Subject: Tray delivery robots for public canteens

Dear colleagues,

We are the central buyer for canteens in hospitals, universities and town halls. Serving staff there walk for most of their shift. We want a self-driving delivery robot with three open trays that takes dishes to the tables and used ones back. The framework tender covers 3,000 robots a year, at no more than EUR 6,000 each.

Each tray needs a usable area of at least 370 x 430 mm and must take hot plates and dishes 130 mm tall, wherever they stand. Any one tray may carry 13 kg, and the robot 30 kg in all. Guests reach in from the front and from behind. Our technicians must be able to change the tray heights.

Aisles are tight. The robot may be 560 mm wide and 1,450 mm high, and must turn on the spot within a 750 mm circle. Two people carry it up stairs, so it may weigh 40 kg at most. Loaded, it should reach 1 m/s on the level and stop from full speed within 0.7 m. It must cross 5 mm door sills, and climb, descend and stand still on ramps of 1 in 12.

It works 10 hours on a charge and recharges overnight, within 6 hours. Floors are mopped and drinks get spilled. Our ceilings carry infrared position markers, which it must read; it must also notice people, chair legs and table edges. We require an emergency stop to ISO 13850. Switched off, the robot must roll when pushed. The battery must come out without opening the electronics.

We assume that you have what firms in this trade have: assembly, machining, welding, sheet metal and painting in house, and suppliers for forgings, rubber, castings, glass, springs, plastics, profiles and electronics.

Kind regards,
Framework purchasing, public catering

---

## What the canteen asks of the floor contact

Robot and payload come to 35 + 30 = 65 kg, or 638 N. The governing cases are:

- **Ramp of 1 in 12:** 53 N of slope and about 13 N of rolling drag, 66 N in all.
- **Sill of 5 mm:** a 60 mm castor needs 0.66 of its load as push. Two front castors at 94 N need 125 N.
- **Stop:** from 1.2 m/s in 0.6 m, which is 1.2 m/s².
- **Shock at one tyre:** I take 700 N, about five times its loaded 131 N.

## Turning in an aisle, trays open at both ends

| Choice | Option | Result |
|---|---|---|
| Wheels | Driven pair at the rear, castors in front | Even a 430 x 440 body with 65 mm corners sweeps 810 mm if the axle is 150 behind its middle. Out. |
| | Driven pair near the middle, a castor at each corner | Sweeps about 640 mm. Chosen. |
| Springing | Rigid wheels | Front castors on a 5 mm sill lift the axle 2.6 mm; a solid tyre then loses the floor. Out. |
| | All six wheels sprung | The same lift costs a tyre 27 N of its 131. Chosen. |
| Tray support | One rear mast | Closes the rear. On a 430 mm tray a centred 13 kg gives 27 N m at the mast. Out. |
| | Four corner posts | Twice the uprights and feet, and posts at the corners where guests reach in. Out. |
| | One leaning arch | Front and rear stay open. Chosen. |

The arch leans back 14.5 degrees. Its feet stand at the front corners, but its uprights pass the trays near their middle: the brackets lie 49 mm ahead of it at the bottom tray and 64 mm behind it at the top one. The lean also turns the screen up towards a standing person.

The width follows from the trays: 430 mm of tray, 3 mm of air a side, uprights 27 mm thick and their covers make 498 mm. The base is 500.

## Wheels that drive, brake and can still be pushed

Each drive wheel is a bought direct-drive hub motor with a 172 mm tyre, rated 7 N m. The sill takes 125 x 0.086 / 2 = 5.4 N m a motor, the ramp 2.8. At 133 rpm the robot runs 1.2 m/s. There is no gearbox to drag, so the switched-off robot rolls freely.

A holding brake in each hub would keep the robot still on a ramp, but it costs money and locks the switched-off wheels unless staff release it. I left it out for the price and for pushing, and accepted creep on ramps. Among guests that can't stand: before release, each drive wheel needs a spring-applied brake for at least 53 x 0.086 / 2 = 2.3 N m, with a hand release for pushing. It costs money and room at the hub, and its bite in a power cut at speed has to be worked out.

Each motor hangs on a trailing swing arm. The pivot is 112 mm ahead of the axle and only 48 mm above the floor, so a newton of braking takes 48 / 112 = 0.43 N off the tyre. A full stop needs 78 N, of which the castors' drag gives about 8. The other 70 N act on tyres that keep 262 - 0.43 x 70 = 232 N, so the floor must offer a friction of about 0.3.

The strut's spring gives 29.4 N/mm, or 29.4 x (67 / 112)² = 10.5 N/mm at the wheel. The wheel travels 8.7 mm up and 7.9 down. The strut holds both stops.

## A wet floor below, electronics above

One aluminium casting forms the floor, battery box, wheel housings and castor wells. These are open below, or below and in front; the boards stand on top of the casting, out of the spray. At 3,000 a year and this price, one die tool beats welding and straightening a dozen sheets. It asks for 4 mm walls and draft; only its screw and dowel holes are machined. The battery box's roof also cools the computer through a gap pad, so no fan draws in damp air.

A painted hatch on a 3 mm curb closes the hood over the boards, save for an open 2 mm gap round the lidar's head; a seal there isn't in the model yet and must be added before release. A deck on four posts shields it and leaves a gap through which the lidar sees chair legs. The posts' blocks and the arch's roots shade a few directions. Two depth cameras in front look up and outward for table edges. The marker camera stands level on top of the arch.

## Trays that stay plumb at seven heights

Brackets fit at seven levels, 73 mm apart. Because the uprights lean, each level moves a bracket 19 mm along the tray; holes at that pitch in the rails keep the trays above each other. I reckon with 13 kg over the front ends of the top tray's rails, shared by both sides: 64 N x 264 mm = 17 N m a side. In the 24 x 12 rail, less its M5 hole, that is 37 MPa.

## Materials and tools that 3,000 a year pays for

| Pieces | Material | Process |
|---|---|---|
| Chassis, feet, swing arms | A380 | die-cast, drilled; feet and arms also milled where they mate |
| Base covers, deck, hump, cap, head shells, marker housing | ABS | injection moulded |
| Trays | PC-ABS | injection moulded |
| Mats | silicone | pressed |
| Uprights, their covers, camera stand | 6063-T6 | extruded; all but the covers drilled |
| Tray brackets, axle clamps, pivot forks | 6061-T6 | extruded, drilled; forks also milled and reamed |
| Arch bar; rails and deck blocks | 6061-T6 | bent; sawn |
| Hatch, head plate, lidar mount, camera bracket | 5052-H32 | laser-cut; all but the hatch bent |
| Battery pan; connector panel | galvanised DX51D; DC01 | laser-cut, bent |
| Camera and marker windows | acrylic | laser-cut |
| Pins | 16MnCr5 | headed, hardened, ground |
| Strut springs | spring steel | coiled |
| Battery pad, lens collar | foam | die-cut |
| Power and drive boards | FR4 | reflow soldered |

The moulded covers need draft and walls of about 3 mm. Where screws clamp the base covers to the chassis, steel sleeves carry the force past the plastic.

Motors, struts, castors, battery, computer, sensors, display, switches and speakers are bought.

## Leads and the stop circuit

The display's two leads rise inside the left upright, the stop loop inside the right one. Motor leads leave through the hollow axles and keep a free span for the arm's swing. The stop button has two channels: the drives brake at once, then timers cut the motor supply after 1.5 s and 2.2 s. Notches in its guard let fingers twist the latched head free.

## Building it and getting back in

Castors and complete wheel modules go in from below. Posts, feet and boards follow, then hood, lidar and hump. Next come the uprights, arch bar and head, then hatch, deck and lower covers, and last the battery and trays. For service, deck and hatch come off under the lowest tray. The battery drops out below on its pan and unplugs itself.

## Check against the brief

- **Tray area:** met, about 420 x 490 mm for the 370 x 430 asked.
- **Dish height:** met, 194 mm between trays and 150 mm under the screen pod, for dishes of 130.
- **Hot plates:** to be tested.
- **Payload, 13 and 30 kg:** the rails' 37 MPa is far below the 240 MPa or so at which 6061-T6 yields. Tray floors, bracket screws, uprights and feet, and the swing arms under the 700 N shock, are still to be worked out; load test to follow.
- **Access from both ends, tray heights:** met, seven levels.
- **Width, height:** met, 500 and 1,288 mm of 560 and 1,450.
- **Turning circle:** met as drawn, about 640 mm of 750.
- **Mass:** met without wheel brakes, 35 kg of 40; they and the longer nose must stay within the other 5.
- **Speed:** met, 1.2 m/s on the level against 1 m/s.
- **Stopping:** 0.6 m by calculation; to be tested on wet floors.
- **Sill:** torque suffices, but it asks a friction of 125 / (262 + 0.43 x 125) = 0.4, as driving adds to the tyres' load; to be tested.
- **Ramp:** climbing torque suffices; grip at the ramp's foot, where the drive wheels droop and lose load, is to be tested. Descent is held to 0.5 m/s, with a 0.36 m stop. Standing still is missed: on shorted windings it creeps at an estimated 0.1 m/s, which the wheel brakes must end.
- **Running time:** 630 Wh / 55 W = 11.5 h at that estimated mean power, without wheel brakes. Over 10 hours 63 - 55 = 8 W are left to hold both brakes open; their draw is still to be checked against that. This holds for a new pack: even without brakes, 10 hours need 550 Wh, or 87 % of its capacity, so the age at which it is replaced must still be set.
- **Charging:** 25 Ah at 7 A takes 3.6 h plus the taper, for which 2.4 of the 6 h remain; met.
- **Spills, marker reading, obstacle sensing:** to be tested, spills with the lidar's gap sealed.
- **ISO 13850:** the standard asks for a yellow background to the red button, which a white cap would miss. Guard and cap are one moulding, so the whole cap is moulded in yellow; that saves masking and painting the guard. The two-channel stop itself is to be tested.
- **Pushing when off, battery removal:** met, with brakes once their release is pulled, but the robot must be raised or laid down to take the battery out.
- **Price:** not costed. The single casting, moulded covers and extrusions serve it; the wheel brakes add to it.

The weak spot is uneven loading. With 10 kg on the front half of each of the upper two trays, I estimate that an emergency stop lifts the rear castors about 4 mm. Staff should load heavy dishes low and centred. Advice won't hold it down among guests, nor would gentler braking on the level: down the ramp, slope and braking add up to 0.81 + 0.35 = 1.16 m/s², close to the 1.2 of that stop. Before release, the front castors must move forward, and the base's nose with them; how far is still to be worked out. The turning circle leaves (750 - 640) / 2 = 55 mm of radius for that, but the tyres then droop further at a ramp's foot, so stops and ramps are both to be tested with this load. The model still lacks the wheel brakes with their hand release and the seal round the lidar's head, and still has the front castors and nose in their old place.

design.py (build123d, millimetres) builds the pieces and their assembly, and ends with product, the parts list, where each made piece names the folder of its shop programs. Its other words: bodies: what moves as one, the first standing still; joins: how the copies of a body hold; joints: a tree, each at 0 in the pose drawn; stops: copies that meet at the end of a range; loops: pins that close a linkage; rolls: how it runs on the floor; springs: their two ends; cables: drawn only; order: each copy with the way it comes from, and how far; show: about six seconds of the product at work; along: threaded on before the wire is fixed; bends: pressed aside as the other moves; carries: the load of its use; yearly: how many are made in a year; spec: the ratings, loads, sizes and flows of such a product; drives: what moves each axis; tools: tool points with their payload. Part 1 of 4:

FILE: design.py
"""A three-tray restaurant delivery robot."""

import math
from collections import namedtuple
from functools import cache

from build123d import *

# +y is forward and +x the robot's right. Arch pieces are drawn in ARCH: x across, y forward of its front edge, z along the uprights.

WALL, GAP, DRAFT = 3, 0.4, 1  # moulded covers
LEDGE_W, GUSSET = 16, (1.6, 8, 0.6)  # screw ledges inside the covers; their gussets: thickness, depth at the tip, slope
PILOT, BOSS_D = 2.8, 7.5  # for 3.5 tapping screws
COVER_SLEEVE, POST_SLEEVE = (4.8, 7, 10, 0.8), (6.8, 10, 14, 1)  # steel sleeves take the screws' force off the plastic: bore, seat, flange, its thickness

# Arch
LEAN, ARCH_Y = 14.5, 217.5  # its front edge meets the floor at ARCH_Y
ARCH = Pos(0, ARCH_Y, 0) * Rot(LEAN, 0, 0)
SEAM_LOW, SEAM_HIGH = 298, 1158
ARCH_IN, ARCH_OUT, ARCH_BACK, ARCH_MID = 218, 245, -83, -45.5
BEVEL, BACK_BEVEL = -18, -76  # where the inner face begins and ends
CORE_IN, CORE_OUT, GROOVE_X = 224, 239, 241.5  # hollow of the upright, and the groove for its cover
GROOVE_HALF, COVER_OUT = 30, 248.2
BAR_W, BAR_T, BAR_Z, BAR_R, BAR_END = 40, 6, 1276, 45, 1108  # arch bar
BAR_SCREWS = [(ARCH_MID + 13, 1150), (ARCH_MID - 13, 1150), (ARCH_MID, 1126)]
JOG, JOG_X, JOG_ANGLE = 10, 116, 15  # the bar steps down under the stop button
TONGUE_W, TONGUE_TOP, TONGUE_SCREWS = 39, 405, (318, 353, 388)  # of the feet
GUIDE_X, GUIDE_T, GUIDE_PLAY = 234, 2, 0.3  # two ribs in the upright guide the tongue

# Head
HEAD_SPLIT, HEAD_RIM, CAP_TAPER = -20, 9, 1.4
CAP_ROWS = [(1, 248, 1308, 7, 82), (-26, 249.2, 1335, 8.8, 92), (-66, 248.7, 1344, 8, 78), (-84, 248, 1290, 4, 91)]  # control rows: y, half width, top, fall of the top, corner
THROAT = (HEAD_SPLIT, ARCH_IN, 1247, 50, 139, 16, 99, 1145, 32)  # y, leg, top, corner, pod root, its radius, pod corner, pod bottom, its radius
FRONT_OPENING = [(1, 243.5, 1285, 72, 127, 10, 96, 1150, 27), (-15, 221.5, 1252, 53, 137, 15, 98.3, 1146.3, 30.5), (-18, 219, 1248.3, 51, 138.5, 16, 98.8, 1145.3, 31.7), THROAT]
POD_OPENING = [THROAT, (-25, 218.1, 1247.4, 50.2, 138, 15, 98.5, 1146, 32), (-61, 218.7, 1251, 52, 132, 6, 124, 1232, 8)]
REAR_OPENING = [POD_OPENING[-1][:4], (BACK_BEVEL, 219.4, 1257, 56), (ARCH_BACK - 0.5, 240, 1276, 77)]  # y, leg, top, corner
GLASS, GLASS_T = [(91, 1153, 24), (121, 1273, 10), (0, 1283, 800)], 1.1
SCREEN_Z, SCREEN, LCD = 1208, (153, 87), (165, 100, 6)
FACE_PEGS, PEG_D, BACK_SCREWS, PLATE_SCREW = (100, 1252), 3.5, (60, 1268), 95
POD_SCREW_Y, POD_SCREW_Z, POD_LEAN, POD_WALL = -24.5, 1185, 11, 3.45
SHOULDER_SCREW, SHOULDER_LEAN, SHOULDER_WALL = 160, 5, 3.25
POD_TAB = (9, 4.2, -29)  # behind each of these screws, with a brass insert: width, thickness, end
CHIN_SCREW_Z, INSERT_D, INSERT_L = 1153, 4, 4
GRILLE, GRILLE_PITCH, GRILLE_HOLE = [(64, 1166), (92, 1166), (106, 1212), (64, 1212)], 4.2, 1.2
VOICE_AT, VOICE_D, VOICE_H = (80, 1186), 36, 9  # speakers behind the grilles
MARKER_Y, MARKER_R, MARKER_FLOOR, TOP = -146, 32, 1249, 1288
MARKER_SCREW, MARKER_LEAD_Y, STAND_SCREW = 22, -123, 10
SNAP_W, SNAP_T, SNAP_L, SNAP_TAPER, BARB = 6, 1.5, 10.5, 3.5, 0.75  # the marker housing's two legs
MARKER_WINDOW, VENT_Z, VENT_PITCH, VENT_H = 26, 1274, 3.8, 1.6
BEAD_W, BEAD_H = 3.5, 1  # the rim round the marker housing's top
LED_RING, COLLAR, COLLAR_T, COLLAR_FITTED = (17, 23), (8, 16), 3, 2.1  # black foam from lens to pane keeps the ring's light out of the marker camera
STOP_AT, STOP_SEAT, STOP_H, STOP_TRAVEL = (162, -137), 1256, 20, 4
GUARD_TOP, GUARD_R, NOTCH, NOTCH_DEPTH = 1275, 17, (56, 20, 6), 12  # the floor of its finger notches: across both, width, corner
GUARD_SEAM = (45.6, 47.2, 0.8)  # the seam round its foot: inside, outside, depth; guard and cap are one moulding
CAP_TONGUES, CAP_TONGUE = (-22, -6), (1.4, 3, 9)  # ribs that reach behind the upright covers: thickness, width, reach
POWER_BUTTON = (-160, -40)

# Base covers
FLANK = [(246.8, 420), (250.6, 58, 72), (140, 26, 200)]  # half of the base's section, seen from behind
PANEL_EDGE = 168  # the white panels end here, under the base
NOSE_Y, CREASE_Z, NOSE_LEAN, NOSE_R = 216, 175, 15.2, 780
HOOD = Pos(0, 0, 211) * Rot(4.5, 0, 0)  # the hood's top, falling to the rear
HOOD_T = 3.4  # thicker than its sides, so that the melt gets round the hatch
BROW, BROW_R = [(151, 0, 35), (362, -180)], 760
TAIL, TAIL_R = [(-209, 0, 30), (-234, -38, 40), (-252, -98, 200), (-246, -200)], 600
TAIL_SEAM, SHOULDER = -38, -15  # below the hood's top
ROOT_ROWS = [(305, 0, 0, 0), (260, 0.7, 0.8, 0.6), (225, 0, 2, 0), (215, 10, 4, 2), (215, 50, 12, 28), (160, 58, 52, 30)]  # control rows: z, flare inward, forward, rearward
SMILE, SLOT = [(186, 135, 30), (203, 106, 40), (300, 80)], 7  # the front slot, seen from the side
SKIRT_DEPTH, REAR_DEPTH = 12, 5  # their rims, which clear the castors
PANEL_TAB = (30, 8, 2.6)  # width, reach, thickness: a side panel's top tucks under the upright cover
RECESS_W, RECESS_TOP, RECESS_Y, RECESS_BLEND = 114, 126, -220, 4
DECK, DECK_Z, DECK_T = [(0, 197, 1100), (198, 172, 50), (198, -194, 50), (0, -222, 1000)], 271, 16
DECK_RIB, RIB_ROW, BLOCK_RIBS = 30, 24, (140, 160)  # pitch of its ribs, across and along, and two more over the posts
POST_X, POST_Y, POST_L, POST_HEX, POST_STUD = 146, (125, -115), 90, 10, 9  # the deck stands on four posts near its corners
BLOCK, BLOCK_SCREW, DECK_TAB = (-8, 17, 16), (12, 245), (12, 2.4, 238)  # a block on each post: its ends and depth, its cross screw; the deck's tabs: width, thickness, end
CHEEK, TOWER_LEAN = 2, 18  # two cheeks on each of the hood's towers keep its block from turning
HATCH, HATCH_LAP, CURB = [(58, 102, 8), (119, 16, 12), (119, -104, 10), (62, -130, 10)], 10, 3  # half of the opening over the boards and the lidar, on a curb against spills
HATCH_SCREWS = [(84, 74), (124, -60), (50, -135)]
HUMP_TOP, HUMP_BELT, HUMP_FOOT, HUMP_SLOPE, HUMP_YAW = 238, 216, 168, 45, 36
HUMP_NOSE, HUMP_HALF, HUMP_SIDE = 227, 34, 114
EYE_AT, EYE_SLOT, EYE_BACK, EYE_SCREW = 49, (80, 17.5), 16, 22  # depth cameras: along their facet, their slot, their backs
HUMP_FLANGE, HUMP_FLANGE_T = [(119, -24), (119, 64, 36), (46, 79.5, 120)], 2  # half of the rim round its foot, on the hood's slope
HUMP_PEG, HUMP_TAB, BRACKET_SCREW = (20, 14), (96, 106, 14), 10

# Trays
TRAY_W, TRAY_L, TRAY_R, TRAY_T = 430, 502, 65, 3.5
TRAY_Z, TRAY_PITCH, TRAYS, LEVELS = 508, 220, 3, 7  # underside of the lowest floor
TRAY_RIM, TRAY_SKIRT, LIP_T = 6.5, 2, 4
END_LIP, SIDE_LIP, LIP_HOLE_Y = (150, 14), (186, 19), 147  # half length, height
TRAY_RIB, TRAY_RIB_PITCH = 12, 50
MAT_T, WEAVE_PITCH, WEAVE_ROW, WEAVE_STRAIGHT, WEAVE_LINES, GROOVE = 1.6, 10, 78, 24, 5, (1.2, 0.5)
RAIL_X, RAIL_W, RAIL_H, RAIL_L, RAIL_SCREWS = 194, 24, 12, 400, (-170, 0, 170)
ANGLE_T, ANGLE_L, ANGLE_W, ANGLE_H, ANGLE_HOLE, ANGLE_PITCH = 6, 54, 34, 42, 28, 30  # tray brackets

# Chassis and all that stands on it
FLOOR_Z, FLOOR_T, CAST_DRAFT = 70, 4, 1.3
FLOOR_TOP = FLOOR_Z + FLOOR_T
FLOOR = [(0, 227, 1000), (224, 199, 18), (224, -192, 25), (160, -206, 60)]
BOX_X, BOX_Y, BOX_Z = 77, (-132, 100), 134  # the battery box
TUNNEL_X, TUNNEL_END = 170, 148  # the swing arms' tunnels are as high as the box
PEDESTAL, PEDESTAL_Z = (152, 222, 103, 177), 112  # from x to x, from y to y
TYRE_HOUSING, HOUSING_Z, TYRE_MID, TYRE_ROOM, TYRE_SLOPE = (145, 211, -112, 132), 190, 9, 97, 20  # its ends slope, TYRE_ROOM from the middle of the axle's swing
FRONT_WELL, REAR_WELL, MOUTH_LEAN = (84, 156, 144, 209), (100, 172, -198, -128), 5  # over the castors; the front ones are open in front
WELL_HOLE, WELL_COLLAR, WELL_RIB = 27, 35, 6  # for a castor's spring tube; the height of collar, ribs and bosses
FOOT_T, FOOT_IN, FOOT_SCREWS, FOOT_DOWELS = 6, 172, (190.5, 140, 17, 36), [(177, 131), (210, 149)]
DOWEL_D, DOWEL_L, DOWEL_HOLE = 4, 12, 4.1  # ISO 2338
SKIRT_SCREWS, REAR_SCREWS, PANEL_SCREWS = [(50, 208), (200, 191)], [(74, -197), (204, -186)], [(215, -68), (215, 10), (215, 88)]
BATTERY, BATTERY_Y, BATTERY_Z, PAN_W, PAN_SCREWS = (142, 218, 76), sum(BOX_Y) / 2, 48, 130, (80, 250)
DOCK_AT, DOCK, DOCK_PLUG, DOCK_SCREWS = (57, 28), (14, 27), (9, 22), 36  # the pack plugs into this socket as it goes in
DOCK_H, CONTACT_D, CONTACT_Y = 16, 4, 5
GROMMET_AT = (132, -90)  # for the motor leads
SPEAKER_AT, DRAINS = (31, 160), [(40, 116), (70, -165)]
LIDAR_Y, LIDAR_Z, LIDAR_HEAD, LIDAR_TOP, LIDAR_SCREWS, MOUNT_SCREWS = 77, 186, 46, 254, (52, 26), (100, 22)
BOARD_T, BOARD_EDGE, BOARD_Z = 1.6, 4, BOX_Z + 6
POWER_BOARD, POWER_AT = (118, 100), (0, -77, BOARD_Z)
DRIVE_BOARD, DRIVE_AT = (100, 54), (89, -48, BOARD_Z)
GAP_PAD, GAP_PAD_T, SPREADER_Z, SPREADER_T = (50, 45), 2, BOX_Z + 1.5, 3  # the computer's heat goes down through a pad into the chassis: 17 K at 12 W
COMPUTER, COMPUTER_AT = (90, 72), (0, 13, SPREADER_Z + 5.5)
ANTENNA_AT = (80, -172)
PORT_Y, PORT_W, PORT_TOP, PORT_SCREWS = -216.8, 112, 121, (47, -189)
CHARGE_AT, KEY_AT, RESET_AT = (-33, 102), (4, 98), (33, 90)
THIN, MEDIUM = 1.52, 1.9  # sheet gauges

# Wheels and suspension
TYRE_D, TYRE_W, TRACK, AXLE_Y, AXLE_D = 172, 46, 356, 8, 17
AXLE_Z = TYRE_D / 2
# The body stands on six springs: a sprung castor at each corner, and a swing arm with a strut for each drive wheel.
# Each tyre bears 119 N empty and 131 N with 30 kg. The pivots lie low, so a newton of braking takes only 0.43 N off the tyres.
ARM_X, ARM_W, ARM_GAP, ARM_FLOOR, ARM_TOP, ARM_DRAFT, ARM_WEB = 120, 41, 29, 38, 117, 0.8, 5
PIVOT_Y, PIVOT_Z, BUMP, DROOP = 120, 48, 4.5, 4  # in degrees: 8.7 up and 7.9 down at the wheel
HUB_W, HUB_R, EAR_GAP, ARM_STOCK, PIVOT_PLAY = 41.6, 9.5, 26, 0.8, 0.4  # arm and fork are both milled at the pivot
FORK_Y, FORK_MITRE, FORK_GAP, FORK_T, FORK_SCREWS, FORK_DOWELS = (30, 140), 35, 43, 8, (88, 130), (46, 110)
STUB_D, STUB_FLATS, STUB_L, AXLE_BORE = 20, 18, 36, 11  # the motor's axle, where it is clamped
CLAMP_L, CLAMP_W, CLAMP_H, CLAMP_GAP, CLAMP_SCREWS, SADDLE_H = 40, 44, 21, 1, (22, 30), 15
PIN_D, PIN_PLAY, PIN_HEAD, CLIP_GROOVE, BUSH_D, BUSH_L, BUSH_FLANGE = 8, 0.03, (12, 2.5), (6, 0.75), 10, 7.5, 1
STRUT_Y, STRUT_Z, STRUT_L, SPRING_SEAT = 53, 56, 58, 13
SPRING_D, SPRING_WIRE, SPRING_COILS, SPRING_FREE = 25, 3.2, 3.5, 37  # 29 N/mm and 147 N as fitted; 10.5 N/mm at the wheel
SPRING_L = STRUT_L - 2 * SPRING_SEAT
FRONT_CASTOR, REAR_CASTOR, CASTOR_ROOM = (120, 190), (136, -166), 47.5

# Sprung swivel castor, as sold; drawn under the empty robot, where its buffer just touches
CASTOR_D = 60  # wheel diameter
CASTOR_W = 20  # tread width
CASTOR_H = 92  # total height, floor to plate top
CASTOR_PL = 60  # plate length
CASTOR_PW = 32  # plate width
CASTOR_PT = 3  # plate thickness
CASTOR_HX = 46  # bolt holes apart, along the plate's length
CASTOR_HY = 20  # bolt holes apart, along its width
CASTOR_HOLE = 5.5  # bolt hole
CASTOR_OFF = 14  # axle behind the swivel axis
CASTOR_HUB = 22  # hub length, between the fork's legs
CASTOR_AXLE = 6  # axle bolt
CASTOR_T = 2  # fork sheet thickness
CASTOR_RACE = 36  # diameter of the swivel bearing
CASTOR_RH = 10  # height of the swivel bearing
CASTOR_BUMP, CASTOR_DROOP = 6, 5  # travel, up and down
CASTOR_TUBE = (22, 26, 49)  # the spring tube on the plate: bore, outside, height
CASTOR_STEM = (12, 8, 3)  # the stem below and above its collar; the collar's thickness
CASTOR_SEAT, CASTOR_SPRING_L = 12, 32  # the collar's top; the length of spring and buffer
CASTOR_COIL, CASTOR_BUFFER = (17.4, 21), (8.2, 14.5)  # inside and outside

# Loudspeaker, as sold
SPEAKER_W = 52  # frame's width, both ways
SPEAKER_DEEP = 32  # depth behind the flange
SPEAKER_CUT = 48  # cut-out
SPEAKER_PITCH = 42  # between the screw holes, both ways
SPEAKER_HOLE = 3.4  # screw hole
SPEAKER_TRAY = 18  # basket depth
SPEAKER_MAG = 40  # magnet diameter
SPEAKER_MAG_T = 8  # magnet thickness
SPEAKER_MAG_ID = 20  # magnet's hole
SPEAKER_PLATE = 3  # thickness of each steel plate at the magnet

# Push button, as sold
PUSH_BARREL = 12  # barrel thread, major diameter
PUSH_HEAD = 14  # head diameter
PUSH_HEAD_H = 1.5  # head height
PUSH_BUTTON = 9  # button diameter
PUSH_RAISE = 2  # how far the button stands above the head
PUSH_TRAVEL = 1.5  # button travel
PUSH_THREAD_L = 8  # threaded length behind the panel's front
PUSH_DEPTH = 11  # depth behind the panel's front, without the tabs
PUSH_TABS = [[-2.5, 0], [2.5, 0]]  # tabs' places, x and y
PUSH_TAB_L = 4  # tab length
PUSH_NUT = 14  # nut across flats
PUSH_PANEL = 2  # panel thickness for which the nut is drawn
PUSH_RING = []  # diameter of the light ring, on lit sizes

# Grommet, as sold
GROMMET_HOLE = 25  # hole in the panel
GROMMET_T = 2  # panel thickness
GROMMET_BORE = 19  # bore, for the cable
GROMMET_OD = 31  # flange diameter
GROMMET_F = 2  # flange thickness, each side
GROMMET_H = 6  # height over all
GROMMET_SKIN = 0  # skin that closes the bore at the outer face, 0 if open

X, Y, Z = Vector(1, 0, 0), Vector(0, 1, 0), Vector(0, 0, 1)
SIDES = (1, -1)
BASE = (Align.CENTER, Align.CENTER, Align.MIN)


def tan(degrees):
    return math.tan(math.radians(degrees))


def level(z):
    return Plane.XY.offset(z)


def across(y):
    """A plane seen from behind: its points are (x, z)."""
    return Plane.XZ.offset(-y)


def along(x):
    """A plane seen from the side: its points are (y, z)."""
    return Plane.YZ.offset(x)


def both(half):
    """An outline from its right half."""
    return [*half, *((-p[0], *p[1:]) for p in reversed(half) if p[0])]


def corners(points):
    """For each corner (x, y, radius): its place, radius, and the ways to its neighbours."""
    at = [Vector(p[0], p[1]) for p in points]
    return [(b, p[2] if len(p) > 2 else 0, (a - b).normalized(), (c - b).normalized()) for p, a, b, c in zip(points, at[-1:] + at[:-1], at, at[1:] + at[:1])]


def inset(points, d):
    """The outline moved inward by d."""
    turn = math.copysign(1, sum(a[0] * b[1] - a[1] * b[0] for a, b in zip(points, [*points[1:], points[0]])))
    moved = []
    for b, r, u, v in corners(points):
        sine = turn * v.cross(u).Z
        at = b + (u + v) * (d / sine)
        moved.append((at.X, at.Y, r and max(r - math.copysign(1, sine) * d, 0.4)))
    return moved


def ring(points, plane=Plane.XY):
    """A closed wire through corners (x, y) or (x, y, radius)."""
    arcs = []
    for b, r, u, v in corners(points):
        half = math.radians(u.get_angle(v)) / 2
        arcs.append((b + u * (r / math.tan(half)), b + (u + v).normalized() * (r / math.sin(half) - r), b + v * (r / math.tan(half))) if r else (b, b, b))
    edges = []
    for arc, following in zip(arcs, arcs[1:] + arcs[:1]):
        a, m, b, c = (plane.from_local_coords(p) for p in (*arc, following[0]))
        edges += [Edge.make_three_point_arc(a, m, b)] if (a - b).length > 1e-6 else []
        edges.append(Edge.make_line(b, c))
    return Wire(edges)


def prism(points, plane, height):
    return Solid.extrude(Face(ring(points, plane)), plane.z_dir * height)


def drafted(points, plane, height, angle=DRAFT):
    """A prism that narrows away from its plane."""
    return Solid.make_loft([ring(points, plane), ring(inset(points, abs(height) * tan(angle)), plane.offset(height))], True)


def oblong(w, h, r=0, x=0, y=0):
    return [(x + a * w / 2, y + b * h / 2, r) for a, b in ((1, -1), (1, 1), (-1, 1), (-1, -1))]


def between(x0, x1, y0, y1, r=0):
    return oblong(x1 - x0, y1 - y0, r, (x0 + x1) / 2, (y0 + y1) / 2)


def block(x0, x1, y0, y1, z0, z1):
    return Solid.make_box(abs(x1 - x0), abs(y1 - y0), abs(z1 - z0), Plane((min(x0, x1), min(y0, y1), min(z0, z1))))


def peg(at, way, d, height, angle=0):
    """A cylinder, or a cone that narrows by angle a side."""
    plane = Plane(at, z_dir=way)
    return Solid.make_cone(d / 2, d / 2 - height * tan(angle), height, plane) if angle else Solid.make_cylinder(d / 2, height, plane)


def common(first, *others):
    for other in others:
        first = Compound(list((first & other).solids()))
    return first


def eased(rows, count):
    """Rows along the Bezier curve of the control rows."""
    n = len(rows) - 1
    shares = [[math.comb(n, k) * u**k * (1 - u) ** (n - k) for k in range(n + 1)] for u in (i / (count - 1) for i in range(count))]
    return [[sum(s * v for s, v in zip(share, column)) for column in zip(*rows)] for share in shares]


def flipped(shape):
    return shape.mirror(Plane.YZ)


def leaning(y, z):
    """A point of the arch as (y, z) of the product."""
    at = (ARCH * Pos(0, y, z)).position
    return at.Y, at.Z


def on_hood(y, z, *radius):
    at = (HOOD * Pos(0, y, z)).position
    return (at.Y, at.Z, *radius)


def edge_y(z, y=0):
    """Where the line y of the arch passes the height z."""
    return ARCH_Y - z * tan(LEAN) + y / math.cos(math.radians(LEAN))


def rib(a, b, z, height, thick, angle=DRAFT):
    """A drafted rib from a to b that stands on, or hangs from, the level z."""
    a, b = Vector(*a), Vector(*b)
    side = Z.cross(b - a).normalized() * (thick / 2)
    return drafted([(p.X, p.Y) for p in (a - side, b - side, b + side, a + side)], level(z), height, angle)


def ledge(at, way, reach, end, gussets=True):
    """A cover's screw ledge under the chassis, its underside at the screw at; it points along way, and its hole is drilled."""
    plane, grow = Plane(Vector(at) - way * reach, x_dir=Z.cross(way), z_dir=way), (reach + end) * tan(0.6)
    low, high = (end + 5) * tan(0.6), WALL - (end + 10) * tan(0.6)  # it is WALL thick between the sleeve's flange and the floor's edge
    tab = drafted(inset(oblong(LEDGE_W, high - low, 0, 0, (low + high) / 2), -grow), plane, reach + end, 0.6)
    thick, tip, slope = GUSSET
    section = lambda s, deep, more: oblong(thick + more, deep + 1, 0, s * (LEDGE_W / 2 - thick / 2 - 0.5), (1 - deep) / 2)
    webs = [Solid.make_loft([ring(section(s, tip + slope * (reach + end), 2 * grow), plane), ring(section(s, tip, 0), plane.offset(reach + end))], True) for s in SIDES]
    return tab + webs if gussets else tab


Bore = namedtuple("Bore", "at way d depth kind sink", defaults=("drill", 0))  # kind: drill, ream or tap; sink: a countersink's diameter
PITCH = {3: 0.5, 4: 0.7, 5: 0.8, 6: 1}


def reamed(at, way, d, depth):
    """A reamed through hole with a lead-in at each end."""
    return [Bore(at, way, d, depth, "ream", d + 0.8), Bore(Vector(at) + way * depth, -way, d - 1, 1, "drill", d + 0.8)]


def bores(table):
    cutters = []
    for at, way, d, depth, _, sink in table:
        cutters.append(peg(Vector(at) - way, way, d, depth + 1))
        if sink:
            cutters.append(peg(Vector(at) - way * 0.5, way, sink + 1, (sink - d) / 2 + 1, 45))
    return cutters


Sheet = namedtuple("Sheet", "t radius outline holes bends")  # holes: (x, y, d); bends: (from, to, angle), the flange to the right of the line


def allowance(t, radius, angle=90):
    return math.radians(abs(angle)) * (radius + (0.38 if radius <= t else 0.43) * t)


def folded(sheet):
    """The flat blank, bent along its lines."""
    t, radius, outline, holes, bends = sheet
    part = prism(outline, Plane.XY, t) - [peg((x, y, -1), Z, d, t + 2) for x, y, d in holes]
    for a, b, angle in bends:
        line = (Vector(*b) - Vector(*a)).normalized()
        out, width = line.cross(Z), allowance(t, radius, angle)
        start = Vector(*a) - out * (width / 2)
        axis = Axis(start + Z * (t + radius if angle > 0 else -radius), line * (-1 if angle > 0 else 1))
        zone = prism([tuple(Vector(*p) + out * (k * width / 2))[:2] for p, k in ((a, -1), (b, -1), (b, 1), (a, 1))], level(-0.5), t + 1)
        facing = lambda solid, at, way: [f for f in solid.faces() if f.normal_at().dot(way) > 0.999 and abs((f.center() - at).dot(way)) < 1e-4]
        bits = (part - zone).solids()
        stays = next(bit for bit in bits if facing(bit, start, out))
        goes = [bit.translate(-out * width).rotate(axis, abs(angle)) for bit in bits if bit is not stays]
        bent = [Solid.revolve(f, abs(angle), axis) for f in facing(stays, start, out) if abs((f.center() - (Vector(*a) + Vector(*b)) / 2).dot(line)) < math.dist(a, b) / 2]
        part = stays + [*bent, *goes]
    return part


def hat(t, radius, half, height, foot, length, way):
    """A top-hat section: the outline and bends of its blank, and a function from a place on its foot to the blank."""
    bend, turn = allowance(t, radius), radius + t
    first = half - turn + bend / 2
    second = first + bend + height - 2 * turn
    flat = lambda x: second + bend / 2 + x - half - radius
    lines = [((s * x, -s * length), (s * x, s * length), angle) for x, angle in ((second, -way * 90), (first, way * 90)) for s in SIDES]
    return oblong(2 * flat(foot), length, 4), lines, flat


def turned(profile):
    """A solid of revolution about z from its (radius, z) outline."""
    return Solid.revolve(Face(ring(profile, Plane.XZ)), 360, Axis.Z)


def tube(inner, outer, z0, z1):
    return turned([(inner / 2, z0), (outer / 2, z0), (outer / 2, z1), (inner / 2, z1)])


def seat(at, way, x_dir=None):
    """The place of a part whose own z points along way."""
    return Location(Plane(at, x_dir=x_dir, z_dir=way))


def mirrored(points):
    return [(s * p[0], *p[1:]) for s in SIDES for p in points]


def grid(x, y, wide, long):
    return [(x + a * wide / 2, y + b * long / 2) for a in SIDES for b in SIDES]


# The skin. Each body is given t further in: 0 is the outside, WALL the room behind the cover.
def bowed(profile, centre_y, way):
    """A side profile swung about an upright axis, 35 degrees each way."""
    axis = Axis((0, centre_y, 0), (0, 0, way))
    return Solid.revolve(Face(ring(profile, along(0))).rotate(axis, -35), 70, axis)


@cache
def nose(t):
    """All that lies behind the base's bowed, leaning front."""
    front = [(NOSE_Y - (z - CREASE_Z) * tan(NOSE_LEAN) - t / math.cos(math.radians(NOSE_LEAN)), z) for z in (-60, 420)]
    return Solid.make_cone(*(y - NOSE_Y + NOSE_R for y, _ in front), 480, Plane((0, NOSE_Y - NOSE_R, -60), -Y, Z))


@cache
def brow(t):
    return HOOD * bowed(inset([(-110, 0), *BROW, (-110, BROW[-1][1])], t), BROW[0][0] + 60 - BROW_R, 1)


@cache
def tail(t):
    return HOOD * bowed(inset([(110, 0), *TAIL, (110, TAIL[-1][1])], t), TAIL[1][0] + TAIL_R, 1)


def flank(t, y0=-300, y1=300):
    return prism(inset(both(FLANK), t), across(y1), y1 - y0)


def tucked(t, y, height):
    """The section of a dark cover that lies inside the white panels, with draft away from y."""
    return drafted(inset(both(FLANK), WALL + GAP + t), across(y), height, 0.6)


@cache
def root(t):
    """The flared foot of the right upright, part of the hood."""
    slope, rings = -(BEVEL + 1) / (ARCH_OUT - ARCH_IN), []
    for z, inward, forward, rearward in eased(ROOT_ROWS, 15):
        x, y = ARCH_IN - inward, BEVEL + forward - inward * slope * 0.8
        points = [(262, edge_y(z, BEVEL + forward + (262 - ARCH_IN) * slope)), (x, edge_y(z, y), 7 + inward / 3), (x, edge_y(z, BACK_BEVEL - rearward), 4.5 + inward / 4), (262, edge_y(z, BACK_BEVEL - rearward - 11))]
        rings.append(ring(inset(points, t), level(z - 0.3 * t)))
    return Solid.make_loft(rings)


def panel_air(t):
    """What lies above and behind a white side panel, seen from the side."""
    corner = on_hood(40.5, SHOULDER)
    return inset([leaning(ARCH_BACK - 1, 460), (edge_y(corner[1] + 3, ARCH_BACK - 1), corner[1] + 3, 26), on_hood(-160, SHOULDER, 28), on_hood(-205, -95), (-330, 110), (-330, 430)], t)


@cache
def hood_body(t):
    top = t * HOOD_T / WALL
    body = common(brow(top), HOOD * block(-270, 270, 0, 400, -170, 9)) + common(tail(top), HOOD * block(-270, 270, -400, 0, -170, 9))
    chamfer_cut = Solid.make_loft([ring(panel_air(16.5 - 1.25 * t), along(224)), ring(panel_air(-4.5 - 1.25 * t), along(252))], True)
    body = body + [root(t), flipped(root(t))] - [chamfer_cut, flipped(chamfer_cut)]
    return common(body, nose(t), flank(WALL + GAP + t))


def under_hood():
    """All that lies below the hood's rim."""
    return prism([on_hood(-400, TAIL_SEAM), on_hood(40, TAIL_SEAM, 60), *SMILE, (400, 72), (400, -200), (-400, -200)], along(-400), 800)


def under_slot(t):
    return prism(inset([on_hood(40, TAIL_SEAM), *SMILE, (300, -50), (40, -50)], SLOT + t), along(-300), 600)


@cache
def skirt_body(t):
    return common(nose(2 + t), tucked(t, 162, -110), under_slot(t))


def recess(t):
    half = RECESS_W / 2
    outline = both([(half + 32, 18), (half + 2, 34, 22), (half, RECESS_TOP, 12)])
    return drafted(inset(outline, -t), across(RECESS_Y + t), 60, -5)


@cache
def rear_body(t):
    return common(tail(t), tucked(t, -150, 110))


def arch_outline(half, top, fall, r):
    crown = 120 / tan(fall)
    apex = top + crown * (1 / math.cos(math.radians(fall)) - 1)
    corner = apex - half * tan(fall)
    return both([(half + 58 * tan(CAP_TAPER), SEAM_HIGH - 58), (half - (corner - SEAM_HIGH) * tan(CAP_TAPER), corner, r), (0, apex, crown)])


def cap_rows(t):
    rows = eased(CAP_ROWS, 11)
    near = [(rows[max(k - 1, 0)], rows[min(k + 1, len(rows) - 1)]) for k in range(len(rows))]
    steep = [math.hypot(1, (b[2] - a[2]) / (b[0] - a[0])) for a, b in near]
    steep[0], steep[-1] = 2 * steep[1] - steep[2], 2 * steep[-2] - steep[-3]
    return [(y, half - t, top - t * k, fall, r - t) for (y, half, top, fall, r), k in zip(rows, steep)]


@cache
def cap_body(t):
    rows = cap_rows(t)
    if t:  # the room runs past both edges
        past = lambda a, b: tuple(u + (u - v) * 2 / abs(a[0] - b[0]) for u, v in zip(a, b))
        rows = [past(*rows[:2]), *rows[1:-1], past(rows[-1], rows[-2])]
    return Solid.make_loft([ring(arch_outline(*row[1:]), across(row[0])) for row in rows])


@cache
def opening(rear, t):
    """The air inside the arch, round the pod."""
    rings = []
    for y, leg, top, corner, pod_root, root_r, pod, bottom, pod_r in POD_OPENING if rear else FRONT_OPENING:
        outline = inset(both([(leg, 1050), (leg, top, corner), (pod_root, top, root_r), (pod, bottom, pod_r)]), -t)
        rings.append(ring(outline, across(y if y == HEAD_SPLIT else y + (0.7 if rear else -0.1 if y < -10 else -0.5) * t)))
    air = Solid.make_loft(rings, True)
    if rear:
        rings = [ring(inset(both([(leg, 1040), (leg, top, corner)]), -t), across(y + 0.7 * t)) for y, leg, top, corner in REAR_OPENING]
        air += Solid.make_loft(rings, True)
    return air


def head_outline(rear, t):
    return inset(arch_outline(*cap_rows(WALL)[-1 if rear else 0][1:]), 0.6 + t)


def head_room(rear, t):
    face, way = (ARCH_BACK, 1) if rear else (0, -1)
    room = drafted(head_outline(rear, t), across(face + way * t), -way * HEAD_RIM, -DRAFT) + block(-300, 300, face + way * HEAD_RIM, HEAD_SPLIT, 1000, 1400)
    return room - opening(rear, t)


def below_head(rear):
    """What lies below the legs of a head shell; their ends have draft."""
    face, way = (ARCH_BACK, 1) if rear else (0, -1)
    ends = [(face - way * 5, SEAM_HIGH + 0.2 + abs(face - HEAD_SPLIT) * tan(0.7)), (HEAD_SPLIT + way, SEAM_HIGH + 0.2), (HEAD_SPLIT + way, 1000), (face - way * 5, 1000)]
    return [prism(ends, along(s * 200), s * 60) for s in SIDES]


def head_body(rear):
    face = ARCH_BACK if rear else 0
    return drafted(head_outline(rear, 0), across(face), face - HEAD_SPLIT, -0.6) - opening(rear, 0) - below_head(rear)


def hump_ring(z, t):
    back = (z - HUMP_BELT) / tan(HUMP_SLOPE)
    x, y, side = HUMP_HALF - back * tan(HUMP_YAW / 2), HUMP_NOSE - back, HUMP_SIDE - back / 4
    return inset(both([(side, 112 + 0.8 * back, 8), (side, y - (side - x) * tan(HUMP_YAW), 12), (x, y, 8)]), t)


@cache
def hump_body(t):
    foot = inset(both([(HUMP_SIDE + 10, 100, 8), (HUMP_SIDE + 10, 206, 44), (HUMP_HALF + 10, 209, 200)]), 1.1 * t)
    belt = HUMP_BELT - 0.7 * t
    rings = [ring(foot, level(HUMP_FOOT)), ring(hump_ring(belt + 0.4 * t, 1.41 * t), level(belt + 0.4 * t)), ring(hump_ring(HUMP_TOP - t, 1.41 * t), level(HUMP_TOP - t))]
    return Solid.make_loft(rings, True)


UP = (ARCH * Pos(Z)).position - ARCH.position  # along the uprights
AHEAD = UP.cross(X)  # square to the arch's front
BROW_TOP = Vector(0, *on_hood(*BROW[0][:2]))
BROW_DOWN = (Vector(0, *on_hood(*BROW[1])) - BROW_TOP).normalized()
BROW_UP = X.cross(BROW_DOWN)
BROW_PLANE = Plane(BROW_TOP, X, BROW_UP)  # the slope that the hump stands on


def eye(side):
    """A depth camera's facet on the hump: x along it, z the way it looks."""
    yaw, slope = math.radians(HUMP_YAW), math.radians(HUMP_SLOPE)
    run, out = Vector(side * math.cos(yaw), -math.sin(yaw), 0), Vector(side * math.sin(yaw), math.cos(yaw), 0)
    rise = (HUMP_TOP - HUMP_BELT) / 2
    middle = Vector(side * HUMP_HALF, HUMP_NOSE, HUMP_BELT) + run * EYE_AT + (Z - out / tan(HUMP_SLOPE)) * rise
    return Plane(middle, run, out * math.sin(slope) + Z * math.cos(slope))


WEB_CORNER = eye(1).from_local_coords((-43, 0, -EYE_BACK))  # where the camera bracket's wing meets its web
WEB = Plane(Vector(0, WEB_CORNER.Y, WEB_CORNER.Z) - BROW_UP * THIN, X, BROW_UP)
HUMP_PEGS = [BROW_PLANE.from_local_coords((s * HUMP_PEG[0], HUMP_PEG[1], -0.2)) for s in SIDES]


# Base covers
POSTS = mirrored([(POST_X, y) for y in POST_Y])
TOWER_Z, DECK_FOOT = BOARD_Z + POST_L + POST_SLEEVE[3] + WALL, DECK_Z - DECK_T
HATCH_SEATS = [(HOOD * Pos(*p, CURB)).position for p in mirrored(HATCH_SCREWS)]
HUMP_SEATS = [(HOOD * Pos(p)).position for p in mirrored([HUMP_TAB[:2]])]
HOOD_UP, HOOD_BOSS = Plane(HOOD).z_dir, 5
HOOD_HOLES = [
    *(Bore((x, y, TOWER_Z), -Z, POST_SLEEVE[1], WALL + 2) for x, y in POSTS),
    *(Bore(at, -BROW_UP, 4, WALL + 2) for at in HUMP_PEGS),
    *(Bore(at, -HOOD_UP, PILOT, WALL + HOOD_BOSS) for at in HATCH_SEATS + HUMP_SEATS),
]


def above_seam():
    return ARCH * block(-300, 300, -200, 200, SEAM_LOW, 600)


def tower(x, y, t):
    """It lies between a post and its block, and leans enough to leave the mould along the uprights."""
    middle = x + math.copysign(sum(BLOCK[:2]) / 2, x)
    section = lambda drop: inset(oblong(32 + 2 * drop * tan(DRAFT), 24 + 2 * drop * tan(TOWER_LEAN), 6, middle, y), t)
    body = Solid.make_loft([ring(section(drop), level(TOWER_Z - drop)) for drop in (t or -CHEEK, TOWER_Z - on_hood(y, -12)[1])], True)
    return body if t else body - drafted(oblong(40, BLOCK[2] + 0.2, 0, middle, y), level(TOWER_Z), CHEEK + 1, -TOWER_LEAN)


def hood_form(t):
    curb = HOOD * drafted(inset(both(HATCH), 0.6 * t - HATCH_LAP), level(CURB - t * HOOD_T / WALL), -8, -25)
    return hood_body(t) + [curb, *(tower(x, y, t) for x, y in POSTS)]


def make_hood(drilled=True):
    with BuildPart() as hood:
        add(hood_form(0))
        add([hood_form(WALL), under_hood(), above_seam()], mode=Mode.SUBTRACT)
        add([peg(at - HOOD_UP * (WALL + HOOD_BOSS), HOOD_UP, BOSS_D - 1, HOOD_BOSS + 0.5, -12) for at in HATCH_SEATS + HUMP_SEATS])
        add(Solid.make_loft([ring(inset(both(HATCH), -k * tan(DRAFT)), Plane(HOOD.position + HOOD_UP * CURB + UP * k, X, HOOD_UP)) for k in (-2 * WALL, 1)], True), mode=Mode.SUBTRACT)
        add([ARCH * drafted(oblong(14, PANEL_TAB[0] + 8, 0, s * ARCH_OUT, COVER_MID), level(SEAM_LOW + 1), -PANEL_TAB[1] - 7, 4) for s in SIDES], mode=Mode.SUBTRACT)  # room for the side panels' tabs
        for side in SIDES:  # windows under the hump for the depth cameras
            window = [(side * x, y, 6) for x, y in ((28, -62), (101, -62), (101, 4), (28, 2))]
            add(drafted(window, Plane(Vector(0, 196, 170), X, UP).offset(-5), 75, -0.5), mode=Mode.SUBTRACT)
        if drilled:
            add(bores(HOOD_HOLES), mode=Mode.SUBTRACT)
    return hood.part


def hatch_sheet():
    lidar = LIDAR_Y / HOOD_UP.Z
    return Sheet(THIN, THIN, inset(both(HATCH), -HATCH_LAP), [(0, lidar, LIDAR_HEAD + 4), *((x, y, 4.5) for x, y in mirrored(HATCH_SCREWS))], [])


def make_hatch():
    with BuildPart() as hatch:
        add(folded(hatch_sheet()))
    return hatch.part


def ledge_holes(places):
    return [Bore((x, y, FLOOR_Z - WALL), Z, COVER_SLEEVE[1], WALL + 0.5) for x, y in places]


def skirt_room(t):
    """With a relief in the lower rim, where each front castor swings."""
    return skirt_body(t) + [nose(SKIRT_DEPTH), *(peg((x, y, 0), Z, 2 * (CASTOR_ROOM + WALL - t), 41) for x, y in mirrored([FRONT_CASTOR]))]


def make_skirt(drilled=True):
    with BuildPart() as skirt:
        add(skirt_body(0))
        add(skirt_room(WALL), mode=Mode.SUBTRACT)
        add([common(ledge((x, y, FLOOR_Z - WALL), -Y, 48, 14), skirt_body(WALL / 2)) for x, y in mirrored(SKIRT_SCREWS)])
        if drilled:
            add(bores(ledge_holes(mirrored(SKIRT_SCREWS))), mode=Mode.SUBTRACT)
    return skirt.part


def above_tail_seam():
    return HOOD * block(-400, 400, -400, 400, TAIL_SEAM - GAP, 150)


def rear_room(t):
    return rear_body(t) + tail(REAR_DEPTH) - recess(t)


def make_rear_shell(drilled=True):
    with BuildPart() as shell:
        add(rear_body(0))
        add(recess(0), mode=Mode.SUBTRACT)
        fillet([edge for edge in shell.edges(Select.LAST) if all((edge @ u).Y < RECESS_Y - 3 for u in (0, 1))], RECESS_BLEND)
        add([rear_room(WALL), above_tail_seam()], mode=Mode.SUBTRACT)
        with BuildSketch(across(RECESS_Y + 5)):  # the connector panel shows through here
            with Locations((0, 98)):
                RectangleRounded(98, 38, 4)
        extrude(amount=8, mode=Mode.SUBTRACT)
        add([common(ledge((x, y, FLOOR_Z - WALL), Y, 48, 14), rear_body(WALL / 2)) for x, y in mirrored(REAR_SCREWS)])
        if drilled:
            add(bores(ledge_holes(mirrored(REAR_SCREWS))), mode=Mode.SUBTRACT)
    return shell.part


def wheel_arch():
    """Room under a side panel for the tyre and the two castors."""
    castors = [(PANEL_EDGE - 5, -208), (200, -178, 30), (200, 130, 60), (186, 190, 40), (PANEL_EDGE - 5, 216)]
    return drafted(oblong(TYRE_D + 20, 150, 0, AXLE_Y, -12), along(PANEL_EDGE - 5), PANEL_SCREWS[0][0] + 10 - PANEL_EDGE, 3) + prism(castors, level(0), 56)


def side_panel():
    band = flank(0) - flank(WALL, -310, 310)
    panel = common(band, block(PANEL_EDGE, 300, -300, 300, 0, 400), nose(-1), tail(-1) + block(-300, 300, -100, 300, 0, 400))
    ledges = [common(ledge((x, y, FLOOR_Z - WALL), -X, 30, 8, gussets=False), flank(WALL / 2)) for x, y in PANEL_SCREWS]
    wide, reach, thick = PANEL_TAB
    tab = ARCH * drafted(oblong(wide, reach + 3, 2, COVER_MID, SEAM_LOW + reach / 2 - 1.5), along(ARCH_OUT + 0.5), -thick)
    return panel - [prism(panel_air(0), along(100), 200), above_seam(), wheel_arch()] + [*ledges, common(tab, flank(WALL - 0.2))]


def make_right_panel(drilled=True):
    with BuildPart() as panel:
        add(side_panel())
        if drilled:
            add(bores(ledge_holes(PANEL_SCREWS)), mode=Mode.SUBTRACT)
    return panel.part


def make_left_panel(drilled=True):
    with BuildPart() as panel:
        add(make_right_panel(drilled))
        mirror(about=Plane.YZ, mode=Mode.REPLACE)
    return panel.part


def deck_body(t):
    body = drafted(inset(both(DECK), t), level(DECK_Z - DECK_T), DECK_T - t, 3)
    return body if t else body.fillet(2, body.edges().group_by(Axis.Z)[-1])


DECK_TABS = [Plane((s * (POST_X + BLOCK_SCREW[0]), y + math.copysign(BLOCK[2] / 2, y), BLOCK_SCREW[1]), X, Y * math.copysign(1, y)) for s in SIDES for y in POST_Y]  # z points away from the block
DECK_HOLES = [Bore(at.offset(DECK_TAB[1]).origin, -at.z_dir, 4.5, DECK_TAB[1] + 1) for at in DECK_TABS]


def make_deck(drilled=True):
    under, (wide, thick, end) = DECK_Z - WALL, DECK_TAB
    with BuildPart() as deck:
        add(deck_body(0))
        add(deck_body(WALL), mode=Mode.SUBTRACT)
        rows = [POST_Y[0] + k * RIB_ROW for k in range(-13, 3)]
        columns = [*(k * DECK_RIB for k in range(-6, 7)), *(s * x for s in SIDES for x in BLOCK_RIBS)]
        lines = [*(((-210, y), (210, y)) for y in rows), *(((x, -230), (x, 210)) for x in columns)]
        first, *others = (rib(a, b, under + 0.5, WALL - DECK_T - 0.5, 1.8, 0.5) for a, b in lines)
        free = drafted(oblong(2 * DECK_RIB - 1.7, 2 * RIB_ROW - 1.7, 0, 0, LIDAR_Y), level(under + 0.5), -DECK_T, -0.6)  # over the lidar
        add(common(first + others - free, deck_body(WALL / 2)))
        for at in DECK_TABS:  # the ribs lie on the blocks, and these tabs keep the deck on them
            middle = at.offset(thick / 2 + 0.1).origin
            add(drafted(oblong(wide, thick + 0.4, 0, middle.X, middle.Y), level(under + 0.5), end - under - 0.5, 0.5))
        if drilled:
            add(bores(DECK_HOLES), mode=Mode.SUBTRACT)
    return deck.part


BLOCK_H = DECK_FOOT - TOWER_Z
BLOCK_HOLES = [Bore((0, 0, BLOCK_H), -Z, 6.6, BLOCK_H, sink=13.5), Bore((BLOCK_SCREW[0], BLOCK[2] / 2, BLOCK_SCREW[1] - TOWER_Z), -Y, 4, BLOCK[2], "tap")]


def make_deck_block():
    with BuildPart() as deck_block:
        with BuildSketch():
            add(Face(ring(between(*BLOCK[:2], -BLOCK[2] / 2, BLOCK[2] / 2))))
        extrude(amount=BLOCK_H)
        add(bores(BLOCK_HOLES), mode=Mode.SUBTRACT)
    return deck_block.part


HUMP_HOLES = [Bore(at + HOOD_UP * WALL, -HOOD_UP, 4, WALL + 1) for at in HUMP_SEATS]


def hump_tab(at):
    """It lies on the hood behind the hump, under the deck."""
    wide = HUMP_TAB[2]
    section = lambda k: ring(inset(oblong(wide, wide + 8, 3, 0, 4), k * tan(2)), Plane(at + BROW_UP * k, X, HOOD_UP))
    return Solid.make_loft([section(0), section(WALL / BROW_UP.dot(HOOD_UP))], True)


def make_hump(drilled=True):
    flange = common(drafted(both(HUMP_FLANGE), BROW_PLANE.offset(3), -36, -2), brow(-HUMP_FLANGE_T))
    with BuildPart() as hump:
        add([hump_body(0), flange, *(hump_tab(at) for at in HUMP_SEATS)])
        add(hump_body(WALL), mode=Mode.SUBTRACT)
        for at in (WEB.from_local_coords((s * BRACKET_SCREW, 0, THIN)) for s in SIDES):  # bosses
            add(common(peg(at, BROW_UP, BOSS_D - 0.7, 45, -0.6), hump_body(WALL / 2)))
            add(common(peg(at, BROW_UP, PILOT + 0.1, 45, 0.5), hump_body(WALL)), mode=Mode.SUBTRACT)
        add([common(peg(at, BROW_UP, 4.6, 45, -0.6), hump_body(WALL / 2)) for at in HUMP_PEGS])
        add(brow(0), mode=Mode.SUBTRACT)
        add([peg(at + BROW_UP, -BROW_UP, 3.9, 8, 1) for at in HUMP_PEGS])  # they stand in the hood and keep the front down
        for side in SIDES:  # the slots flare outward
            add(drafted(oblong(EYE_SLOT[0] + 1, EYE_SLOT[1] + 1, 9), eye(side).offset(1), -WALL - 1.3, 27), mode=Mode.SUBTRACT)
        if drilled:
            add(bores(HUMP_HOLES), mode=Mode.SUBTRACT)
    return hump.part


EYE_PANE = oblong(EYE_SLOT[0] + 2, EYE_SLOT[1] + 2, 8)
PANE_T = 1.5


def make_eye_window():
    with BuildPart() as pane:
        with BuildSketch():
            add(Face(ring(EYE_PANE)))
        extrude(amount=PANE_T)
    return pane.part


def eye_bracket_sheet():
    """A web with two wings, bent back square to the cameras."""
    face = eye(1)
    local = lambda v: Vector(v.dot(WEB.x_dir), v.dot(WEB.y_dir), v.dot(WEB.z_dir))
    angle, line = face.z_dir.get_angle(BROW_UP), BROW_UP.cross(face.z_dir).normalized()
    shift = allowance(THIN, THIN, angle) - 4 * THIN * tan(angle / 2)
    corner, flat_line = Vector(WEB_CORNER.X, 0, 0), local(line)
    out = flat_line.cross(Z)

    def flat(x, y):
        to = face.from_local_coords((x, y, -EYE_BACK)) - WEB_CORNER
        at = corner + flat_line * to.dot(line) + out * (to.dot(line.cross(face.z_dir)) + shift)
        return at.X, at.Y

    on_bend = lambda a, b: tuple(corner + flat_line * a + out * (shift / 2 + b))[:2]
    half = [on_bend(-10, -4), on_bend(-10, 3), (*flat(30, -7), 3), (*flat(30, 7), 3), on_bend(7, 3), on_bend(7, -4)]
    holes = [(BRACKET_SCREW, 0, 4), *((*flat(x, 0), 3.4) for x in (-EYE_SCREW, EYE_SCREW))]
    a, b = on_bend(-12, 0), on_bend(9, 0)
    return Sheet(THIN, THIN, both(half), mirrored(holes), [(a, b, -angle), ((-b[0], b[1]), (-a[0], a[1]), -angle)])


def make_eye_bracket():
    with BuildPart() as bracket:
        add(folded(eye_bracket_sheet()))
    return bracket.part


# Head
def pod_side(side, lean=POD_LEAN):
    """A screw's seat on the pod's flank, which leans in toward the back: z points out of it."""
    _, _, top, _, pod_root, _, pod, bottom, _ = POD_OPENING[1]
    slope = Vector(side * (pod_root - pod), 0, top - bottom)
    out = Y.cross(slope).normalized() * side
    return Plane(Vector(side * (pod + 0.1), POD_SCREW_Y, bottom) + slope * ((POD_SCREW_Z - bottom) / slope.Z), Y + out * tan(lean), out - Y * tan(lean))


def shoulder(side, lean=SHOULDER_LEAN):
    """A screw's seat under a shoulder of the head: z points out of it."""
    return Plane((side * SHOULDER_SCREW, POD_SCREW_Y, POD_OPENING[1][2] - 0.05), Y - Z * tan(lean), -Z - Y * tan(lean))


def pod_back(side):
    """The inside of the pod's back, behind a grille: z points into the pod."""
    low, high = (Vector(0, row[0] + 0.7 * WALL, row[7] + WALL) for row in POD_OPENING[1:])
    return Plane(low + (high - low) * ((VOICE_AT[1] - low.Z) / (high - low).Z) + X * side * VOICE_AT[0], X, (high - low).cross(X))


POD_SEATS = [(place(s), place(s, 0), wall) for place, wall in ((pod_side, POD_WALL), (shoulder, SHOULDER_WALL)) for s in SIDES]  # the screw's seat, the same without lean, the wall under it
CHIN = Plane((0, HEAD_SPLIT - POD_WALL, CHIN_SCREW_Z), X, -Y)  # the seat of the screw at the pod's lower edge


def well_notch():
    """Room in the head's front rim for the marker camera's well."""
    return drafted(oblong(48, 24, 0, 0, 1310), across(-1.6), 12, -3)


HEAD_FRONT_HOLES = [Bore(at.offset(-wall).origin, -at.z_dir, INSERT_D, POD_TAB[1] + 1) for at, _, wall in POD_SEATS]

def make_head_front(drilled=True):
    with BuildPart() as shell:
        add(head_body(False))
        add(head_room(False, WALL), mode=Mode.SUBTRACT)
        for x, z in mirrored([FACE_PEGS]):  # pegs that stand in the head plate's ears
            add([peg((x, HEAD_SPLIT, z), Y, 5, -HEAD_SPLIT - 2, -0.6), peg((x, HEAD_SPLIT, z), -Y, PEG_D, 5, 3)])
        for _, at, wall in POD_SEATS:  # tabs that reach into the rear shell
            wide, thick, end = POD_TAB
            plane = Plane(at.from_local_coords((end - POD_SCREW_Y, 0, -wall - thick / 2)), at.z_dir, Y)
            tab = drafted(oblong(thick, wide), plane, -end, -0.6)
            add([common(tab, head_room(True, WALL + 0.05), block(-200, 200, end, HEAD_SPLIT, 1100, 1300)), common(tab, block(-200, 200, HEAD_SPLIT, -2, 1100, 1300)) - opening(False, WALL / 2)])
        chin = CHIN.offset(-POD_WALL).origin
        add(peg(chin, Y, 7, -HEAD_SPLIT - 2, -0.6) - opening(False, WALL / 2))
        add([peg(chin, Y, INSERT_D + 0.03, INSERT_L + 1, 0.5), peg(chin, Y, 3.4, 16, 0.5)], mode=Mode.SUBTRACT)
        add(well_notch(), mode=Mode.SUBTRACT)
        add(prism(inset(both(GLASS), -0.2), across(1), 1 + GLASS_T), mode=Mode.SUBTRACT)
        with BuildSketch(across(0)):
            with Locations((0, SCREEN_Z)):
                RectangleRounded(LCD[0] + 1.5, LCD[1] + 1.5, 4)
        extrude(amount=WALL + 0.5, mode=Mode.SUBTRACT)
        if drilled:
            add(bores(HEAD_FRONT_HOLES), mode=Mode.SUBTRACT)
    return shell.part


EAR_FRONT, EAR_BACK = HEAD_SPLIT, ARCH_MID - BAR_W / 2 - 2 * MEDIUM - 0.2  # outer faces of the head plate's ears
THROAT_SLOPE = (POD_OPENING[2][2] - POD_OPENING[1][2]) / (POD_OPENING[1][0] - POD_OPENING[2][0])
BUTTON_WAY = Vector(0, THROAT_SLOPE, 1).normalized()
BUTTON_SEAT = Vector(*POWER_BUTTON, POD_OPENING[1][2] + (POD_OPENING[1][0] - POWER_BUTTON[1]) * THROAT_SLOPE)
BUTTON_WALL = WALL * (1 + 0.7 * THROAT_SLOPE) * BUTTON_WAY.Z
HEAD_REAR_HOLES = [Bore(BUTTON_SEAT, BUTTON_WAY, 12.2, WALL + 3), *(Bore(at.origin, -at.z_dir, 3.2, wall + 1) for at, _, wall in POD_SEATS)]


def grille_holes():
    """Staggered rows, as (x, z), inside the grille's outline."""
    (left, low), (near, _), (far, high), _ = GRILLE
    for row in range(int((high - low) / (0.8 * GRILLE_PITCH)) + 1):
        z, x = low + 0.8 * GRILLE_PITCH * row, left + row % 2 * GRILLE_PITCH / 2
        count = int((near + (far - near) * (z - low) / (high - low) - x) / GRILLE_PITCH) + 1
        yield from ((x + k * GRILLE_PITCH, z) for k in range(count))


def make_head_rear(drilled=True):
    with BuildPart() as shell:
        add(head_body(True))
        add(head_room(True, WALL), mode=Mode.SUBTRACT)
        for x, z in mirrored([BACK_SCREWS]):  # bosses
            add(common(peg((x, EAR_BACK, z), -Y, BOSS_D, 30, -0.6), block(-200, 200, ARCH_BACK + 1, 0, 1100, 1300)) - opening(True, WALL / 2))
            add(peg((x, EAR_BACK, z), -Y, PILOT + 0.1, 8.5, 0.5) - opening(True, WALL), mode=Mode.SUBTRACT)
        add(peg(CHIN.offset(-POD_WALL).origin, -Y, 9.5, 12, -0.6) - opening(True, WALL / 2))
        add([peg(CHIN.origin, -Y, 6.2, 12, -DRAFT), peg(CHIN.offset(-POD_WALL).origin, -Y, 3.4, 5, -DRAFT)], mode=Mode.SUBTRACT)
        back = pod_back(1)
        depth = lambda z: back.origin.Y - (z - back.origin.Z) * back.z_dir.Z / back.z_dir.Y
        add([peg((x, depth(z) + 1, z), -Y, GRILLE_HOLE, WALL + 3, -DRAFT) for x, z in mirrored(list(grille_holes()))], mode=Mode.SUBTRACT)
        if drilled:
            add(bores(HEAD_REAR_HOLES), mode=Mode.SUBTRACT)
    return shell.part


def below_cap():
    return ARCH * block(-400, 400, -500, 500, 900, SEAM_HIGH)


def cap_wells(t):
    """The wells for the marker camera and the stop button, and the notches in which fingers grip the latched button to twist it free."""
    notches = drafted(inset(oblong(*NOTCH, *STOP_AT), -0.7 * t), level(GUARD_TOP - NOTCH_DEPTH - t), 20, -18)
    return [notches, peg((0, MARKER_Y, MARKER_FLOOR - t), Z, 2 * (MARKER_R + GAP + t), 50, -0.5), peg((*STOP_AT, STOP_SEAT - t), Z, 2 * (GUARD_R - 0.5 + t), 30, -DRAFT)]


CATCH_X = MARKER_R + 0.15


def stop_guard():
    """A cone round the stop button, with a blend at its foot."""
    rim = GUARD_R + 2.3
    return Pos(*STOP_AT) * turned([(0, GUARD_TOP), (rim, GUARD_TOP, 1), (rim + 1.2, GUARD_TOP - 9, 25), (rim + 5.5, GUARD_TOP - 26), (0, GUARD_TOP - 26)])


def cap_tongue(side, y):
    """A rib that runs down the cap's leg and on into the channel behind the upright's cover."""
    (thick, wide, reach), (at, z) = CAP_TONGUE, leaning(COVER_MID + y, SEAM_HIGH)
    outer = ARCH_OUT + 0.9
    tip = drafted(oblong(wide, thick, 0, side * (outer - wide / 2), at), level(z - reach), reach + 0.5, -0.55)
    leg = drafted(oblong(wide + 1.2, thick + 0.2, 0, side * (outer - wide / 2 + 0.5), at), level(z + 0.3), 140, -0.55)
    return [tip, common(leg, ARCH * cap_body(WALL / 2))]


def make_cap():
    with BuildPart() as cap:
        add([ARCH * cap_body(0), stop_guard()])
        add([ARCH * cap_body(WALL) - cap_wells(WALL), *cap_wells(0), below_cap()], mode=Mode.SUBTRACT)
        add(Pos(*STOP_AT) * tube(*GUARD_SEAM[:2], GUARD_TOP - 26, GUARD_TOP) - ARCH * cap_body(GUARD_SEAM[2]), mode=Mode.SUBTRACT)
        add([piece for side in SIDES for y in CAP_TONGUES for piece in cap_tongue(side, y)])
        for side in SIDES:  # a slot and a catch for each leg of the marker housing
            add(drafted(oblong(WALL, SNAP_W + 4, 0, side * (CATCH_X + WALL / 2), MARKER_Y), level(MARKER_FLOOR - WALL + 0.5), WALL - 0.5 - SNAP_L, 0.5))
            add(drafted(oblong(WALL, SNAP_W + 0.8, 0, side * (CATCH_X - WALL / 2), MARKER_Y), level(MARKER_FLOOR - WALL), WALL, -DRAFT), mode=Mode.SUBTRACT)
        holes = [(*STOP_AT, STOP_SEAT, 16.2), (0, MARKER_LEAD_Y, MARKER_FLOOR, 8), *((s * MARKER_SCREW, MARKER_Y, MARKER_FLOOR, 4.5) for s in SIDES)]
        add([peg((x, y, z + 1), -Z, d, WALL + 2) for x, y, z, d in holes], mode=Mode.SUBTRACT)
    return cap.part


DOME_H, DOME_WALL = TOP - MARKER_FLOOR, 2.2
DOME_RIM, PANE_SEAT, PANE_R = MARKER_R - DOME_H * tan(DRAFT), DOME_H - BEAD_H - PANE_T, MARKER_WINDOW / 2
LIP_R = LED_RING[1] / 2 + 0.3  # the lip under the pane stays out of the ring's light
DOME_OUTSIDE = [(MARKER_R, 0), (DOME_RIM, DOME_H, 2), (DOME_RIM - BEAD_W, DOME_H, 1), (DOME_RIM - BEAD_W - 0.5, DOME_H - BEAD_H), (PANE_R + 0.1, DOME_H - BEAD_H), (PANE_R + 0.1, PANE_SEAT), (LIP_R, PANE_SEAT)]
DOME_INSIDE = [(LIP_R, PANE_SEAT - 1.3), (PANE_R + 2, PANE_SEAT - 1.3), (PANE_R + 5, DOME_H - BEAD_H - 2), (DOME_RIM - BEAD_W - 2.5, DOME_H - BEAD_H - 2), (DOME_RIM - DOME_WALL, DOME_H - 2, 0.8), (MARKER_R - DOME_WALL, 0)]
BARB_X, BARB_Z = CATCH_X + BARB, -SNAP_L - 0.5  # the barb's back is a ramp of 55 degrees: it lets go at about 30 N
LEG = [(MARKER_R - SNAP_T - 0.1, 0), (MARKER_R, 0), (MARKER_R + 0.1, BARB_Z + 0.55), (BARB_X, BARB_Z), (BARB_X, BARB_Z - 0.3), (MARKER_R - 0.3, BARB_Z - 2.4), (MARKER_R - SNAP_T + 0.1, BARB_Z - 2.4)]
